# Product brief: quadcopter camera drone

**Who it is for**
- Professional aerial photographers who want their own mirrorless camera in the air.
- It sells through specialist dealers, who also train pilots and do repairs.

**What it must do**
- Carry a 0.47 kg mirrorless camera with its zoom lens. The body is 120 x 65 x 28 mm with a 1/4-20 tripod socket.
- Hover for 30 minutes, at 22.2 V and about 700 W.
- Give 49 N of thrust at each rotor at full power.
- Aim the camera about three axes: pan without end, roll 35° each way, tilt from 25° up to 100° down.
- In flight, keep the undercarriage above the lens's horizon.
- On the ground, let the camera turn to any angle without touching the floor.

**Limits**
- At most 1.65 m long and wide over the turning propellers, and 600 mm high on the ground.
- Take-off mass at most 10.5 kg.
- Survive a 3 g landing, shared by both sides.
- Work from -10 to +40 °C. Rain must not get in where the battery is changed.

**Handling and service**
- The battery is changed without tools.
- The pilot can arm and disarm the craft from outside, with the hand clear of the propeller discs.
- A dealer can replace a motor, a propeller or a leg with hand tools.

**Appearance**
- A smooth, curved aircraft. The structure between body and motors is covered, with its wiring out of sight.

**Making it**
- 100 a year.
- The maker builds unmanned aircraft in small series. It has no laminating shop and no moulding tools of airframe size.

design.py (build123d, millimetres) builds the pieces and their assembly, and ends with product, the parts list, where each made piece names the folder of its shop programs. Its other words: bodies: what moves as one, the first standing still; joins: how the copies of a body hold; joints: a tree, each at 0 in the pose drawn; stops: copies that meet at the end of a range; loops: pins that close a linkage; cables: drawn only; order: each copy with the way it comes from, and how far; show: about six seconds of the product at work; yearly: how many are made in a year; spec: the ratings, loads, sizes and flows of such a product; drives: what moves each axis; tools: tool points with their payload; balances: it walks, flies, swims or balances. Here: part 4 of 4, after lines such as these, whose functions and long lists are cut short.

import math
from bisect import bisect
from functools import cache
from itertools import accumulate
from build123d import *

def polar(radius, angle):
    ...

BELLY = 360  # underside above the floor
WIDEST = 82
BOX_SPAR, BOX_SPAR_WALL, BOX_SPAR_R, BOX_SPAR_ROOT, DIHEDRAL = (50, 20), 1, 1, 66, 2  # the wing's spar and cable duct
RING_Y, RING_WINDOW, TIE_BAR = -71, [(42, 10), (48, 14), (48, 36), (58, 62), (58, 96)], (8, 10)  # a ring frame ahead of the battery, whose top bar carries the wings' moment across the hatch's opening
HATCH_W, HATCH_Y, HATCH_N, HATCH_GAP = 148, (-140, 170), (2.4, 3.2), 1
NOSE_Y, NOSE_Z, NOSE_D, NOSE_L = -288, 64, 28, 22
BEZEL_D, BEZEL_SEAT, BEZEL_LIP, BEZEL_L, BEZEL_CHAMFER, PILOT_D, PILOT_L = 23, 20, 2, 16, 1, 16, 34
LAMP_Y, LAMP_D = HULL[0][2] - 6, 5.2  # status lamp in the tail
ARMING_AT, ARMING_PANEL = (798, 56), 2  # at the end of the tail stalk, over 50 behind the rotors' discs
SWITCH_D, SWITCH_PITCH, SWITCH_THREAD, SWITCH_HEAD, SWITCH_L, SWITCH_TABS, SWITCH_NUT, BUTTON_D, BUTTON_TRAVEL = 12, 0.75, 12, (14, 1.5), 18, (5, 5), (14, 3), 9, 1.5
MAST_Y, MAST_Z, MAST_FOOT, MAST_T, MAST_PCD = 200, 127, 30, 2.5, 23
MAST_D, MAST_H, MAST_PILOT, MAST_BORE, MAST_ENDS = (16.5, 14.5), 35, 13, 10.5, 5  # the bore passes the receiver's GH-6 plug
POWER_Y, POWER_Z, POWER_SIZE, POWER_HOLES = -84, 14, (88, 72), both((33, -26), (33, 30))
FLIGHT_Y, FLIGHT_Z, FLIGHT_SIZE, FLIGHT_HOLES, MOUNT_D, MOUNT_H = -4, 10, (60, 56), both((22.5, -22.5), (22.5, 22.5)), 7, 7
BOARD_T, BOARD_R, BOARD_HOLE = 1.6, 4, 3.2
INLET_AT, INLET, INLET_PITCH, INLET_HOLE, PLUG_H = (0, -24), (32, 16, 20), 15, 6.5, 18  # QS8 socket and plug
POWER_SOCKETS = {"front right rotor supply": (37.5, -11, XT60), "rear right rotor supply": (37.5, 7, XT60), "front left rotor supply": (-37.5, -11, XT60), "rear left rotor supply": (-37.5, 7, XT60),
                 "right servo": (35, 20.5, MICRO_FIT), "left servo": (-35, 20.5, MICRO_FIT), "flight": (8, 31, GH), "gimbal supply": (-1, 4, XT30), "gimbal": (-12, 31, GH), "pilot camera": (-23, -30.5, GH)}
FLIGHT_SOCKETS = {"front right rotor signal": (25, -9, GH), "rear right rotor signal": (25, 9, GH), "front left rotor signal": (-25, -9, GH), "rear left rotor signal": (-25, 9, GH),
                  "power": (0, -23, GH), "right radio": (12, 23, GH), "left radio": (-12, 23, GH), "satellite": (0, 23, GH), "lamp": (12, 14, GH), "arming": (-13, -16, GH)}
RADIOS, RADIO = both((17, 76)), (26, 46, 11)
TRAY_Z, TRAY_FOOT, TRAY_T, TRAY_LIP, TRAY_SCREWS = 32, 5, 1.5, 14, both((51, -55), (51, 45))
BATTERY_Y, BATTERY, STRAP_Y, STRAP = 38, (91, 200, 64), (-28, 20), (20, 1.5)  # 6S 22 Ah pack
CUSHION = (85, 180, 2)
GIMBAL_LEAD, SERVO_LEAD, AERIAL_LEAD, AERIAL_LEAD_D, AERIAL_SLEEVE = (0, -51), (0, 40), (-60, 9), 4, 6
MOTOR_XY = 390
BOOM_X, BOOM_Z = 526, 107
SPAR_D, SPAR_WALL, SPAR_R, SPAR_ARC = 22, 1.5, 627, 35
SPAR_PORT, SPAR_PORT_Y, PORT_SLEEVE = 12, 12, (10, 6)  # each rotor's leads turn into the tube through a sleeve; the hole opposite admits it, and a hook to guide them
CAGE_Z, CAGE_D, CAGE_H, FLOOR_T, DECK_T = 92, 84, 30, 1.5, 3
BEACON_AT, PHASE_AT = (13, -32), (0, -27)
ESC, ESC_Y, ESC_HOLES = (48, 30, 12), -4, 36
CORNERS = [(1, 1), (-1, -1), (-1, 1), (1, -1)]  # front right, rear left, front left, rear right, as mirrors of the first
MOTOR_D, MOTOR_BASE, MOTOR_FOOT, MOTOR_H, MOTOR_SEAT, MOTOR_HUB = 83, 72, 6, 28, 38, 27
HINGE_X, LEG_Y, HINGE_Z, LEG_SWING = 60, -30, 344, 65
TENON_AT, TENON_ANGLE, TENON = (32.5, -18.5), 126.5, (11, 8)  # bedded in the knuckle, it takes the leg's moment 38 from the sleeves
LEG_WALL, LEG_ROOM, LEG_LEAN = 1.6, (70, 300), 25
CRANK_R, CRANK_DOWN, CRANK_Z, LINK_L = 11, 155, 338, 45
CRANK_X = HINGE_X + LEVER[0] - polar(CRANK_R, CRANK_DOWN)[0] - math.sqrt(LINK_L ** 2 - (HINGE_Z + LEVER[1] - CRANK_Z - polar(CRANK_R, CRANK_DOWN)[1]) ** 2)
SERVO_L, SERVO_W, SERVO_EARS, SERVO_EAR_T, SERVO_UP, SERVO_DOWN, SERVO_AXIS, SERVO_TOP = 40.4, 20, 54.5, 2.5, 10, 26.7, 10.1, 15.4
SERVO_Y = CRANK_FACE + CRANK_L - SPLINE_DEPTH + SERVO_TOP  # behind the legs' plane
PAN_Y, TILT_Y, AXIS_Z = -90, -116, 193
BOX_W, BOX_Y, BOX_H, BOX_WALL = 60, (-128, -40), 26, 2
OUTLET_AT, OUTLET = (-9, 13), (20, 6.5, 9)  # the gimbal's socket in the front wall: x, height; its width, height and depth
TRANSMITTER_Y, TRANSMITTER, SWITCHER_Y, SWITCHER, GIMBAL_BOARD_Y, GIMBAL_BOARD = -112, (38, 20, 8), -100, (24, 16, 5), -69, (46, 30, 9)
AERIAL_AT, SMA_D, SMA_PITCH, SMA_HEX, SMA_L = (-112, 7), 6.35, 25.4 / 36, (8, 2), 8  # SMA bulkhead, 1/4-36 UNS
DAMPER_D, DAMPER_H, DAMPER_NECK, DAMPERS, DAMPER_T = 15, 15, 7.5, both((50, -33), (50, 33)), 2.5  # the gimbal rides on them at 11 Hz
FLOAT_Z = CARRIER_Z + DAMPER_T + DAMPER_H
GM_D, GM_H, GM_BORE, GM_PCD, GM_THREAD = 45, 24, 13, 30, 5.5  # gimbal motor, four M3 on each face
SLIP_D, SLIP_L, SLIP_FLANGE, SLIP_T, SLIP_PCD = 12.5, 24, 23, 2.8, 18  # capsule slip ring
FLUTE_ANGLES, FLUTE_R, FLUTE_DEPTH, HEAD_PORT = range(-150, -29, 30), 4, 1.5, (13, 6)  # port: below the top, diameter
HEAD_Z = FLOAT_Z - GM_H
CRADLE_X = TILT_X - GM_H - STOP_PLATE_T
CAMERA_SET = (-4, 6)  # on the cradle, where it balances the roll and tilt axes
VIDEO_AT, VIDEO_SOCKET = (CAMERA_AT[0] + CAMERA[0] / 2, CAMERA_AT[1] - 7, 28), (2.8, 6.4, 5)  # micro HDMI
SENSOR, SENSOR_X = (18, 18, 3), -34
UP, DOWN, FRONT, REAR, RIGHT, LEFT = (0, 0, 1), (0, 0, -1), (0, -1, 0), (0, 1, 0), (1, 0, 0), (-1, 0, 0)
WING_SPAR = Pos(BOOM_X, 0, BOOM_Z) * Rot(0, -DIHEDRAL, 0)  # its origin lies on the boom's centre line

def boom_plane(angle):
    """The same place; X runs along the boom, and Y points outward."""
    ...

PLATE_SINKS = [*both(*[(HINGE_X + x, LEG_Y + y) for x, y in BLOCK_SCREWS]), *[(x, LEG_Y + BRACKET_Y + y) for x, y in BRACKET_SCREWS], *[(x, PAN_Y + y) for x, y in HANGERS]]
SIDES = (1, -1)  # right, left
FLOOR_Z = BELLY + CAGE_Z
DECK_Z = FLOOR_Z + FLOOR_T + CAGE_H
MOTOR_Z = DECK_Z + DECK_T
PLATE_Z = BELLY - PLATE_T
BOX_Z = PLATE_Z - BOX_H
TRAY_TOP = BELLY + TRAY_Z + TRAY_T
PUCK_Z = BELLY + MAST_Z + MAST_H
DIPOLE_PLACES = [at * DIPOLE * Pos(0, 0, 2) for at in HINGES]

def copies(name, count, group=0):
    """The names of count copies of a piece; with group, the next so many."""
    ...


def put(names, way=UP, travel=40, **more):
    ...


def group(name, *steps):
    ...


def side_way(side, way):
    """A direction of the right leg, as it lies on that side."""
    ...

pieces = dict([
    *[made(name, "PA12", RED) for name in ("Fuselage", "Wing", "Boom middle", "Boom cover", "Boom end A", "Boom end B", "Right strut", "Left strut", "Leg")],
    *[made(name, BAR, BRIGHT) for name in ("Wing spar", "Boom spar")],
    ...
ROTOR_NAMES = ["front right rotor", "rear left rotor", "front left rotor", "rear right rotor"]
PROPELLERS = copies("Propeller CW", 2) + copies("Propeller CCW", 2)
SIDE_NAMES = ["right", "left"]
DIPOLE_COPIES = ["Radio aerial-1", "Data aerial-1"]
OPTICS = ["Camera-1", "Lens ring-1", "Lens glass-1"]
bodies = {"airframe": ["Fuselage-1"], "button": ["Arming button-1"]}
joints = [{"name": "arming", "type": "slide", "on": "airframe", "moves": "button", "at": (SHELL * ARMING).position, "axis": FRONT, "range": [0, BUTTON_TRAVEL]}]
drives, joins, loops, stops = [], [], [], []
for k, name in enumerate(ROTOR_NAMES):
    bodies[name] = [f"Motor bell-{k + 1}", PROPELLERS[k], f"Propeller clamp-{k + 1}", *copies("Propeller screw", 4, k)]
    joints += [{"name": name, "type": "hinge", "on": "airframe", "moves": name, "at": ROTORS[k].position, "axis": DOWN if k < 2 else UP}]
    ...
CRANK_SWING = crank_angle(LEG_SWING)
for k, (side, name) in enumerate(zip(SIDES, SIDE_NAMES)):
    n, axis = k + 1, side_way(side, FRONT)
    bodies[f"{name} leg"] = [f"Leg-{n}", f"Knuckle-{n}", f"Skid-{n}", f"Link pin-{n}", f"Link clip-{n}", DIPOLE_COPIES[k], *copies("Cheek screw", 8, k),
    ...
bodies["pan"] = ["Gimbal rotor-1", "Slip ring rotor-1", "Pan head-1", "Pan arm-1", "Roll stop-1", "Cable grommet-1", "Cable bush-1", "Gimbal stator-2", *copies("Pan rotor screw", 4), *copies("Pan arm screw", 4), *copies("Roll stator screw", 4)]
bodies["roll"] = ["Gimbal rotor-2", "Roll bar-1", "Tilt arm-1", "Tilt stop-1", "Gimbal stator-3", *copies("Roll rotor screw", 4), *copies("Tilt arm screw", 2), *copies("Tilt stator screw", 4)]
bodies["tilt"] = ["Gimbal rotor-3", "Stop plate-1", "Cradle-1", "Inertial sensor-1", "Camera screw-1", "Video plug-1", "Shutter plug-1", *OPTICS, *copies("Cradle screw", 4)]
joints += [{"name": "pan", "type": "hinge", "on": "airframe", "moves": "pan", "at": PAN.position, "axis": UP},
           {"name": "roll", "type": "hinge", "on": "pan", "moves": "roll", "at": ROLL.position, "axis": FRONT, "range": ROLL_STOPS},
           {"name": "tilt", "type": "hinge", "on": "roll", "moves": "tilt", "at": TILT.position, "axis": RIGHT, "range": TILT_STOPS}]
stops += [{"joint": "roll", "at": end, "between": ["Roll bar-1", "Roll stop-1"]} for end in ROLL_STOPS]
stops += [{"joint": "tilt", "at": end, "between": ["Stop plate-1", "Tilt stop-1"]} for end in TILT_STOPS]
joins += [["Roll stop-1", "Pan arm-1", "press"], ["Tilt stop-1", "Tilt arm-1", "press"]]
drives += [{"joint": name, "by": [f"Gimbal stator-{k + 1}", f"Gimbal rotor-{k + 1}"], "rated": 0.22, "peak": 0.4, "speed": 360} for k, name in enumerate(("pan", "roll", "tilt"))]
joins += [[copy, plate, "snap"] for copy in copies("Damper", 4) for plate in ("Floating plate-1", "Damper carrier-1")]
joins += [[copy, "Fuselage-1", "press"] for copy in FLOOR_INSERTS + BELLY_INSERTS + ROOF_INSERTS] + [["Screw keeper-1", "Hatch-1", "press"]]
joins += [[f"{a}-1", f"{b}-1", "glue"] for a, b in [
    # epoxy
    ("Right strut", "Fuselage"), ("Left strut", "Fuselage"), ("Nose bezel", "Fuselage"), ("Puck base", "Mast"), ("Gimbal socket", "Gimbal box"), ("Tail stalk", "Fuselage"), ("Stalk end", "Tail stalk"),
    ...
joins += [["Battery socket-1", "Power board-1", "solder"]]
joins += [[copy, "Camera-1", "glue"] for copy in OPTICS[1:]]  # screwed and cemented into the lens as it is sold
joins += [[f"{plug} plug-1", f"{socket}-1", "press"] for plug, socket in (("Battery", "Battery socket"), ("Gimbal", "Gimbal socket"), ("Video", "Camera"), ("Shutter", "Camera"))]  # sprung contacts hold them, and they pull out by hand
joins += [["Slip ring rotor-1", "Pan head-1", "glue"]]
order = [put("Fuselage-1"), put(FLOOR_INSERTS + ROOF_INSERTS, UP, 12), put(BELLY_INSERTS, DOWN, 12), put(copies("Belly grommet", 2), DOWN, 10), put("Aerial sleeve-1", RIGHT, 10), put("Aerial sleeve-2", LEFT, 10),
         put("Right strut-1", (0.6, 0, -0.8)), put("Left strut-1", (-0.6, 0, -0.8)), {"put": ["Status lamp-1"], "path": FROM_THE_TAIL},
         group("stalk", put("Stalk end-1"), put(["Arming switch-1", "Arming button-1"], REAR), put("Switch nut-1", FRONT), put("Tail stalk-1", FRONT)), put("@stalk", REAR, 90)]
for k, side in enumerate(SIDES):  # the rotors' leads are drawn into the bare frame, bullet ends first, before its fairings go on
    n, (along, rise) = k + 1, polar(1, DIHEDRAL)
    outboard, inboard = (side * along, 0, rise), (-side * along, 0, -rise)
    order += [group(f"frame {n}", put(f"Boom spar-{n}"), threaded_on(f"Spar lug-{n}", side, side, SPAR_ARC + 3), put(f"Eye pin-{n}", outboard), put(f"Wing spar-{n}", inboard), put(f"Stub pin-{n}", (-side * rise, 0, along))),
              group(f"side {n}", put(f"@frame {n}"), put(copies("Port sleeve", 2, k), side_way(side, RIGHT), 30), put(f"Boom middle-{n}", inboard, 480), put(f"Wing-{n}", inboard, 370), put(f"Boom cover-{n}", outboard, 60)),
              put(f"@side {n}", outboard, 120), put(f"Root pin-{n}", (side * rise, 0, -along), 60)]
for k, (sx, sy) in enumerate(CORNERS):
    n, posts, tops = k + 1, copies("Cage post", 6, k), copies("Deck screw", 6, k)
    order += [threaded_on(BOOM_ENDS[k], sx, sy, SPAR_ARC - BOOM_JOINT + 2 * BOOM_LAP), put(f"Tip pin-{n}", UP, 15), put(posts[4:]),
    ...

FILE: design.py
order += [
    group("nose", put("Nose bezel-1"), put("Pilot camera-1", REAR)), put("@nose", FRONT, 45),
    put("Mast-1"), put(copies("Mast screw", 3), UP, 15), put("Puck base-1"), put("Satellite receiver-1"), put("Puck lid-1"),
    {"put": ["Cable tie-1"], "in_place": "tied"}, put(["Control receiver-1", "Data radio-1"], UP, 150), put(copies("Board mount", 4), UP, 150), put("Flight board-1", UP, 150),
    group("power", put("Power board-1"), put("Battery socket-1")), {"put": ["@power"], "path": [[0, 0, 30], [0, 70, 0], [0, 0, 120]]}, put(copies("Board screw", 8), UP, 15),
    put("Battery tray-1", (0, 0.5, 0.87), 150, turn={"at": [0, RING_Y, BELLY + TRAY_Z], "axis": RIGHT, "angle": 25}), put(copies("Tray screw", 4), UP, 15), put("Battery cushion-1", UP, 130),
    *[group(f"crank {n}", put(f"Crank-{n}"), put(f"Link-{n}", FRONT), put(f"Crank pin-{n}", FRONT)) for n in (1, 2)],
    group("leg drive", put("Servo bracket-1"), put(copies("Crank bush", 2) + copies("Crank stop", 2), FRONT, 15), put("@crank 1", FRONT, 25), put("@crank 2", FRONT, 25), put("Crank clip-1", RIGHT), put("Crank clip-2", LEFT)),
    group("belly", put("Belly plate-1"), put(copies("Hinge block", 2) + copies("Hanger", 4) + ["Video transmitter-1"], DOWN, 70), put("@leg drive", DOWN, 70), put(copies("Plate screw", len(PLATE_SINKS)))),
    put("@belly", DOWN), put(copies("Belly screw", 6), DOWN, 70),
    group("box", put("Gimbal box-1"), put("Aerial socket-1", LEFT, 10), put("Aerial nut-1", RIGHT, 10), put("Gimbal socket-1", FRONT, 15), put(["Gimbal controller-1", "Video switch-1"])),
    put("@box", DOWN, 70), put(copies("Box screw", 4), DOWN, 70), put(["Aerial base-1", "Aerial rod-1"], RIGHT),
    put(["Servo case-1", "Servo output-1"], REAR), put(["Servo case-2", "Servo output-2"], REAR), put(copies("Servo screw", 8), REAR)]
for k, side in enumerate(SIDES):
    n, front, rear, lean, tenon = k + 1, side_way(side, FRONT), side_way(side, REAR), polar(1, LEG_LEAN), polar(1, TENON_ANGLE)
    bushes, cheeks, caps, screws = copies("Hinge bush", 2, k), copies("Cheek", 2, k), copies("Skid cap", 2, k), copies("Cheek screw", 8, k)
    order += [group(f"leg {n}", put(f"Leg-{n}"), put(DIPOLE_COPIES[k], side_way(side, (-lean[1], 0, lean[0])), 170), put(copies("Crush sleeve", 2, k), front), put(f"Knuckle-{n}", side_way(side, (tenon[0], 0, tenon[1]))), put(bushes[0], front), put(bushes[1], rear),
                    put(cheeks[0], front), put(screws[:4], front), put(cheeks[1], rear), put(screws[4:], rear), put(f"Skid-{n}", front, 300),
                    put(copies("Skid screw", 2, k), side_way(side, RIGHT)), put(copies("Skid nut", 2, k), side_way(side, LEFT), 15), put(caps[0], front), put(caps[1], rear)),
              put(f"@leg {n}", side_way(side, RIGHT)), put([f"Hinge pin-{n}", f"Link pin-{n}"], FRONT, 50), {"put": [f"Hinge clip-{n}"], "path": [[0, 0, 4.5], [0, 15, 0]]}, put(f"Link clip-{n}", DOWN, 15)]

order += [
    group("gimbal", put("Floating plate-1"), put(["Gimbal stator-1", "Gimbal rotor-1"], DOWN), put(copies("Pan stator screw", 4)), put(["Slip ring case-1", "Slip ring rotor-1"]), put(copies("Slip ring screw", 2)),
          put(copies("Damper", 4), DOWN), put("Damper carrier-1", DOWN),
          put("Pan head-1", DOWN), put(copies("Pan rotor screw", 4), DOWN), put("Pan arm-1", REAR), put(copies("Pan arm screw", 4), REAR), put("Cable grommet-1", RIGHT, 10), put(["Cable bush-1", "Roll stop-1"], REAR),
          put(["Gimbal stator-2", "Gimbal rotor-2"], FRONT), put(copies("Roll stator screw", 4), REAR), put("Roll bar-1", FRONT), put(copies("Roll rotor screw", 4), FRONT),
          put("Tilt arm-1", RIGHT), put(copies("Tilt arm screw", 2), RIGHT), put(["Gimbal stator-3", "Gimbal rotor-3"], LEFT), put(copies("Tilt stator screw", 4) + ["Tilt stop-1"], RIGHT)),
    put("@gimbal", DOWN), put(copies("Carrier screw", 4), DOWN, 15), put("Gimbal plug-1", FRONT, 15),
    group("cradle", put("Cradle-1"), put("Inertial sensor-1", DOWN)), put("Stop plate-1", LEFT, 20), put("@cradle", LEFT, 20), put(copies("Cradle screw", 4), LEFT, 15),
    group("camera", put(OPTICS), put(["Video plug-1", "Shutter plug-1"], RIGHT)), put("@camera", FRONT, 70), put("Camera screw-1", DOWN),
    put("Battery-1", UP, 130), {"put": copies("Battery strap", 2), "in_place": "tied"}, put("Battery plug-1", UP, 15), put("Hatch seal-1"),
    group("lid", put("Hatch-1"), put(["Hatch trim-1", "Screw keeper-1"])),
    put("@lid", (0, 0.6, 0.8), 60, turn={"at": [0, HATCH_Y[0], BELLY + 132], "axis": RIGHT, "angle": 25}), put("Sealing washer-1"), put("Hatch screw-1"),
    put(PROPELLERS), put(copies("Propeller clamp", 4)), put(copies("Propeller screw", 16))]

# Rails
#   22.2 V, 33 A in hover and 118 A for seconds: battery with its 125 A fuse, 8 AWG leads, 150 A QS8-S connector (the isolator), power board, four XT60 outlets;
#       14 AWG pairs run inside the spars to the 40 A speed controllers, where they end in bullets; three phase leads to each motor; each controller feeds its lamp 20 mA
#   22.2 V, 4.1 A at most: 5 A fuse and XT30 outlet on the power board to the gimbal controller and the video transmitter. The gimbal's 24-way plug carries the pan motor and its encoder (6)
#       and the slip ring's 18 ways: roll and tilt phases (6), their encoders (2), inertial sensor (2), 5 V and ground (2), video and its return (2), shutter and its return (2), spare (2)
#   7.4 V, 5 A: regulator on the power board, 2.5 A fuse before it and 5 A after, Micro-Fit outlets to the two leg servos, 0.7 A each and 4 A stalled; the legs move in turn
#   5 V: regulator on the power board behind a 1 A fuse; 2 A fuse to the flight board, 0.5 A fuses to the pilot's camera and to the video switch;
#       on the flight board each radio and the satellite receiver has a 0.5 A fuse of its own, so that no fault in a lead takes the processor down
#   3.3 V, 0.3 A: regulator on the flight board to its processor, gyroscope and barometer
# Video: the flight board sets the video switch to the pilot's camera or the gimbal's, and works that camera's shutter
# Stop: the radio's motor cut ends the pulses, and the controllers then cut the motors. Pulses leave only while the button on the tail stalk has armed the craft;
#       it is pressed last, with the hatch shut, and again first after landing
POWER_TOP, FLIGHT_TOP = BELLY + POWER_Z + BOARD_T, BELLY + FLIGHT_Z + MOUNT_H + BOARD_T


def cable(d, finish, *points):
    """Points are (x, y, z) on the airframe, or (x, y, z, body)."""
    spots = [Vector(p[:3]) for p in points]
    legs = [(b - a).normalized() for a, b in zip(spots, spots[1:])]
    ways = [(a + b).normalized() for a, b in zip(legs[:1] + legs, legs + legs[-1:])]
    return {"d": d, "finish": f"{finish} rubber", "through": [[p[3] if p[3:] else "airframe", [round(c, 1) for c in spot], [round(c, 2) for c in way]] for p, spot, way in zip(points, spots, ways)]}


def ribbon(d, finishes, across, *points):
    """Wires side by side, on the airframe."""
    return [cable(d, finish, *[tuple(Vector(p) + Vector(across) * d * (k - (len(finishes) - 1) / 2)) for p in points]) for k, finish in enumerate(finishes)]


def plugged(name):
    """The mouth of a socket on one of the boards."""
    (x, y, high), top, y0 = (POWER_SOCKETS[name], POWER_TOP, POWER_Y) if name in POWER_SOCKETS else (FLIGHT_SOCKETS[name], FLIGHT_TOP, FLIGHT_Y)
    return x, y0 + y, top + high


def boom_run(sx, sy, lane):
    """Inside both spars, from the wing's root to a speed controller; lane: across the bundle."""
    wing = [(WING_SPAR * Pos(x - BOOM_X, lane - SPAR_PORT_Y)).position for x in (BOX_SPAR_ROOT, BOX_SPAR_ROOT + 15, BOOM_X - 25, BOOM_X - 15, BOOM_X - 7)]
    bow = [boom_plane(angle).from_local_coords((0, lane + wide, 0)) for angle, wide in ((2.3, 3), (5, 0), (12.5, 0), (20, 0), (27.5, 0), (SPAR_ARC, 0))]
    return [(sx * x, sy * y, BELLY + z) for x, y, z in wing + bow + [(MOTOR_XY + 13 + 1.8 * lane, ESC_Y + ESC[1] / 2 - MOTOR_XY, BOOM_Z - 4)]]


def roll_run(lane):
    """From the slip ring, round the pan arm and through the roll motor, to the far end of the roll bar's channel."""
    pan = [(0, PAN_Y, SLIP_END), (3, -82, 279), (8, -58, 268), (16, -42, 248), (26, -33, 226), (27, -19, 213), (14, -9, 203), (2, -11, 195), (0, -21, AXIS_Z)]
    return [(x, y, z + lane * (y > PAN_Y), "pan") for x, y, z in pan] + [(x, y, AXIS_Z + lane, "roll") for x, y in ((0, -53), (8, -59), (52, -58))]


def tilt_run(lane):
    """On from there, over the tilt arm and in through the tilt motor."""
    return [(x, y, z + lane, "roll") for x, y, z in ((66, -64, 201), (74, -72, 206), (78, -84, 200), (80, -106, 194), (75, TILT_Y, AXIS_Z - 2))] + [(CRADLE_X + 2, TILT_Y, AXIS_Z - 2 + lane, "tilt")]


SLIP_END, PLUG_BACK, VIDEO_X = FLOAT_Z + DAMPER_T - SLIP_L - 8, BOX_Y[0] - 6, CAMERA_SET[0] + VIDEO_AT[0] + 2.7
cables = [cable(6.5, finish, (x, -30, TRAY_TOP + CUSHION[2] + BATTERY[2]), (x, -34, 464), (x, -50, 468), (x, RING_Y, 471), (x, -97, 459), (x, -108, 434), (x, POWER_Y + INLET_AT[1], POWER_TOP + INLET[2] + PLUG_H)) for x, finish in ((INLET_PITCH / 2, "red"), (-INLET_PITCH / 2, "black"))]
for (sx, sy), name in zip(CORNERS, ROTOR_NAMES):
    x, y, z = plugged(f"{name} supply")
    for lane, finish in ((-3, "red"), (3, "black")):
        lead, high = y + 1.2 * lane, 445 + 5 * sy - lane / 2
        cables += [cable(3.4, finish, (x, lead, z), (x, lead, z + 10), (sx * 48, (lead - 55) / 2, high - 12), (sx * 52, -52, high), (sx * 54, sy * (lane - SPAR_PORT_Y) - 12, high), *boom_run(sx, sy, lane))]
    x, y, z = plugged(f"{name} signal")
    cables += ribbon(1.1, ("white", "black"), REAR, (x, y, z), (sx * 38, y + 6 * sy, z + 2), (sx * 54, -sy * 4, 396), (sx * 58, -sy * 10, 425), (sx * 59, -sy * SPAR_PORT_Y, 445), *boom_run(sx, sy, 0))
    cage = lambda x, y, z: (sx * (MOTOR_XY + x), sy * (y - MOTOR_XY), z)
    cables += [cable(2.5, "black", cage(6 * k, PHASE_AT[1] + 4, FLOOR_Z + FLOOR_T + 15), cage(3.5 * k, PHASE_AT[1], DECK_Z), cage(3.5 * k, PHASE_AT[1], MOTOR_Z + MOTOR_FOOT + 3)) for k in (-1, 0, 1)]
    cables += [cable(1.2, finish, cage(BEACON_AT[0] + k, BEACON_AT[1], FLOOR_Z + 6.5), cage(15 + k, -28, FLOOR_Z + 11), cage(16 + k, ESC_Y - ESC[1] / 2, FLOOR_Z + 11)) for k, finish in ((1, "red"), (-1, "black"))]
for side, name, aerial in zip(SIDES, SIDE_NAMES, DIPOLE_PLACES):
    x, rear, leg = side * CRANK_X, LEG_Y + SERVO_Y + SERVO_DOWN, f"{name} leg"
    cables += ribbon(1.2, ("orange", "red", "brown"), RIGHT, (x, rear - 3, CRANK_Z + SERVO_AXIS), (x, rear + 2, 353), (side * 16, rear + 10, 348), (side * 10, 47, 336), (side * 3, 44, 342), (side * 1.9, SERVO_LEAD[1], 355),
                     (side * 1.9, SERVO_LEAD[1], 368), (side * 4, 34, 373), (side * 6, 16, 369), (side * 10, -28, 369), (side * 24, -40, 370), (side * 44, -45, 376), (side * 50, -56, 384), (side * 45, -63, 391), (side * 37, -63.5, 390), plugged(f"{name} servo"))
    cables += [cable(2.4, "black", (side * 17, RADIOS[0][1] - RADIO[1] / 2, 369), (side * 17, 42, 374), (side * 14, 30, 386), plugged(f"{name} radio")),
               cable(1.8, "black", (side * 30, 64, 369), (side * 42, 48, 375), (side * 43, 8, 377), (side * 42, -38, 372), *[(side * x, AERIAL_LEAD[0], BELLY + AERIAL_LEAD[1]) for x in (51, 57, 66)],
                     (side * 78, -59, 367), (side * 84, -53, 354), (side * 98, -48, 345, leg), (side * 112, -42, 336, leg), (side * 128, -34, 315, leg),
                     (*aerial.position, leg))]
cables += [
    cable(3, "grey", plugged("flight"), (6, -49, 388), (1, -35, 389), plugged("power")),
    *ribbon(1.8, ("red", "black"), RIGHT, plugged("gimbal supply"), (0, -75, 391), (1, -63, 387), (1, -47, 384), (2, -43, 375), (2, GIMBAL_LEAD[1], 365), (2, GIMBAL_LEAD[1], 352), (2, -58, 342)),
    cable(2.4, "black", plugged("gimbal"), (-11, -50, 386), (-8, -42, 382), (-4, -44, 372), (-3, GIMBAL_LEAD[1], 364), (-3, GIMBAL_LEAD[1], 352), (-8, -60, 342)),
    *ribbon(1.2, ("red", "black", "yellow"), RIGHT, (0, NOSE_Y + PILOT_L, BELLY + NOSE_Z), (0, -235, 422), (-16, -160, 400), (-22, -120, 391), plugged("pilot camera")),
    cable(3, "black", (0, MAST_Y, PUCK_Z + MAST_ENDS + 2), (0, MAST_Y, 465), (0, 182, 415), (0, 135, 382), (0, 50, 385), plugged("satellite")),
    *ribbon(1.2, ("red", "black"), RIGHT, (0, LAMP_Y - 4, BELLY + WIDEST), (0, 270, 441), (6, 224, 438), (10, 203, 420), (8, 180, 397), (8, 135, 380), (8, 50, 382), (8, 24, 388), plugged("lamp")),
    *[cable(1.2, "blue", (side * SWITCH_TABS[0] / 2, ARMING_AT[0] - SWITCH_L - SWITCH_TABS[1], BELLY + ARMING_AT[1]), *[(side * 2, y, BELLY + ARMING_AT[1]) for y in (740, 260, 228)], (0.6 * side - 8, 200, 403), (0.6 * side - 8, 135, 380),
            (0.6 * side - 8, 50, 382), (0.6 * side - 7, 24, 388), (0.6 * side - 12, -12, 388), plugged("arming")) for side in SIDES],
    # in the gimbal box: controller to switch and transmitter, switch to transmitter, transmitter to aerial, and the socket to controller and switch
    cable(2, "black", (8, GIMBAL_BOARD_Y - GIMBAL_BOARD[1] / 2, 336), (8, SWITCHER_Y + SWITCHER[1] / 2, 336)),
    *ribbon(1.2, ("red", "black"), RIGHT, (16, GIMBAL_BOARD_Y - GIMBAL_BOARD[1] / 2, 338), (16, -98, 342), (15, -105, PLATE_Z - TRANSMITTER[2])),
    cable(1.5, "yellow", (6, SWITCHER_Y, BOX_Z + BOX_WALL + SWITCHER[2]), (6, -106, PLATE_Z - TRANSMITTER[2])),
    cable(2, "black", (6, TRANSMITTER_Y - 3, PLATE_Z - TRANSMITTER[2]), (10, -114, 341), (18, AERIAL_AT[0], BOX_Z + AERIAL_AT[1]), (BOX_W / 2 - BOX_WALL - SMA_HEX[1], AERIAL_AT[0], BOX_Z + AERIAL_AT[1])),
    cable(3.4, "black", (-14, BOX_Y[0] + OUTLET[2], 344), (-16, -102, 343), (-16, GIMBAL_BOARD_Y - GIMBAL_BOARD[1] / 2, 339)),
    cable(1.5, "yellow", (-3, BOX_Y[0] + OUTLET[2], 344), (-3, -114, 341), (-3, SWITCHER_Y - SWITCHER[1] / 2, 336)),
    # from the gimbal's plug to the pan motor and the slip ring
    cable(3, "black", (-13, PLUG_BACK, 344), (-12, -143, 338), (-7, -145, 322), (-3, -138, 310), (-1, -124, 309), (0, PAN_Y - GM_D / 2, 312)),
    cable(3.4, "black", (-5, PLUG_BACK, 344), (-5, -143, 344), (-4, -149, 338), (-3, -142, 332), (-3, -131, 329), (-2, -118, 326), (0, -97, 326), (0, PAN_Y, FLOAT_Z + DAMPER_T + SLIP_T)),
    # from the slip ring to the roll motor, the tilt motor, the inertial sensor and the shutter
    cable(2.4, "black", (0, PAN_Y, SLIP_END, "pan"), (-3, -83, 279, "pan"), (-8, -58, 271, "pan"), (-12, -38, 250, "pan"), (-12, -31, 228, "pan"), (-12, -30, AXIS_Z + 19, "pan")),
    cable(2, "black", *roll_run(-2), (67, -72, AXIS_Z - 6, "roll"), (69, TILT_Y + 20.6, AXIS_Z - 9, "roll")),
    cable(1.2, "black", *roll_run(0.5), *tilt_run(0.5), (42, -122, 188, "tilt"), (41.5, -131, 179, "tilt"), (37, -139, 168, "tilt"), (22, -140, 159, "tilt"), (-2, -131, 159, "tilt"), (SENSOR_X + SENSOR[0] / 2, -121, 159.5, "tilt")),
    cable(1.2, "black", *roll_run(2), *tilt_run(2), (42, -110, 194, "tilt"), (39, -102, 191, "tilt"), (VIDEO_X, -100, 185, "tilt")),
    # the video lead hangs in a loop of 180, for the 120 that its ends can lie apart
    cable(3, "black", (0, PAN_Y, SLIP_END, "pan"), (9, PAN_Y, 280, "pan"), (24, PAN_Y, HEAD_Z - HEAD_PORT[0], "pan"), (31, -96, 276, "pan"), (35, -125, 271, "pan"), (38, -160, 263, "pan"),
          (40, -173, 250, "roll"), (40, -162, 238, "roll"), (39, -130, 234, "roll"), (VIDEO_X, -116, 222, "tilt"), (VIDEO_X, -114, 204, "tilt")),
]


def flight(turns, **moves):
    return {**{name: 360 * turns for name in ROTOR_NAMES}, **{name.replace("_", " "): value for name, value in moves.items()}}


product = {
    "name": "Camera quadcopter",
    "yearly": 100,
    "balances": True,
    "pieces": pieces,
    "bodies": bodies,
    "joins": joins,
    "joints": joints,
    "loops": loops,
    "stops": stops,
    "drives": drives,
    "tools": [{"on": "Cradle-1", "at": [0, TILT_Y, AXIS_Z], "payload_kg": 0.47}],
    "cables": cables,
    "order": order,
    "show": [
        {"move": flight(2), "seconds": 0.8, "steady": True},
        {"move": flight(5, right_crank=CRANK_SWING), "seconds": 0.9, "steady": True},
        {"move": flight(8, left_crank=CRANK_SWING), "seconds": 0.9, "steady": True},
        {"move": flight(12, pan=180, roll=25, tilt=70), "seconds": 1.3, "steady": True},
        {"move": flight(16, pan=360, roll=-20, tilt=-15), "seconds": 1.3, "steady": True},
        {"move": flight(19, right_crank=0, roll=0, tilt=0), "seconds": 0.9, "steady": True},
        {"move": flight(22, left_crank=0), "seconds": 0.9, "steady": True},
    ],
    "spec": {"grams": 8000, "volts": 22.2, "watts": 700, "run_hours": 0.5, "mates": [["Camera-1", "1/4-20"]],
             "loads": [{"on": "Motor base-1", "newtons": 49, "way": UP}, {"on": "Skid-1", "newtons": 130, "way": UP}]},  # full thrust; a landing at 3 g
}
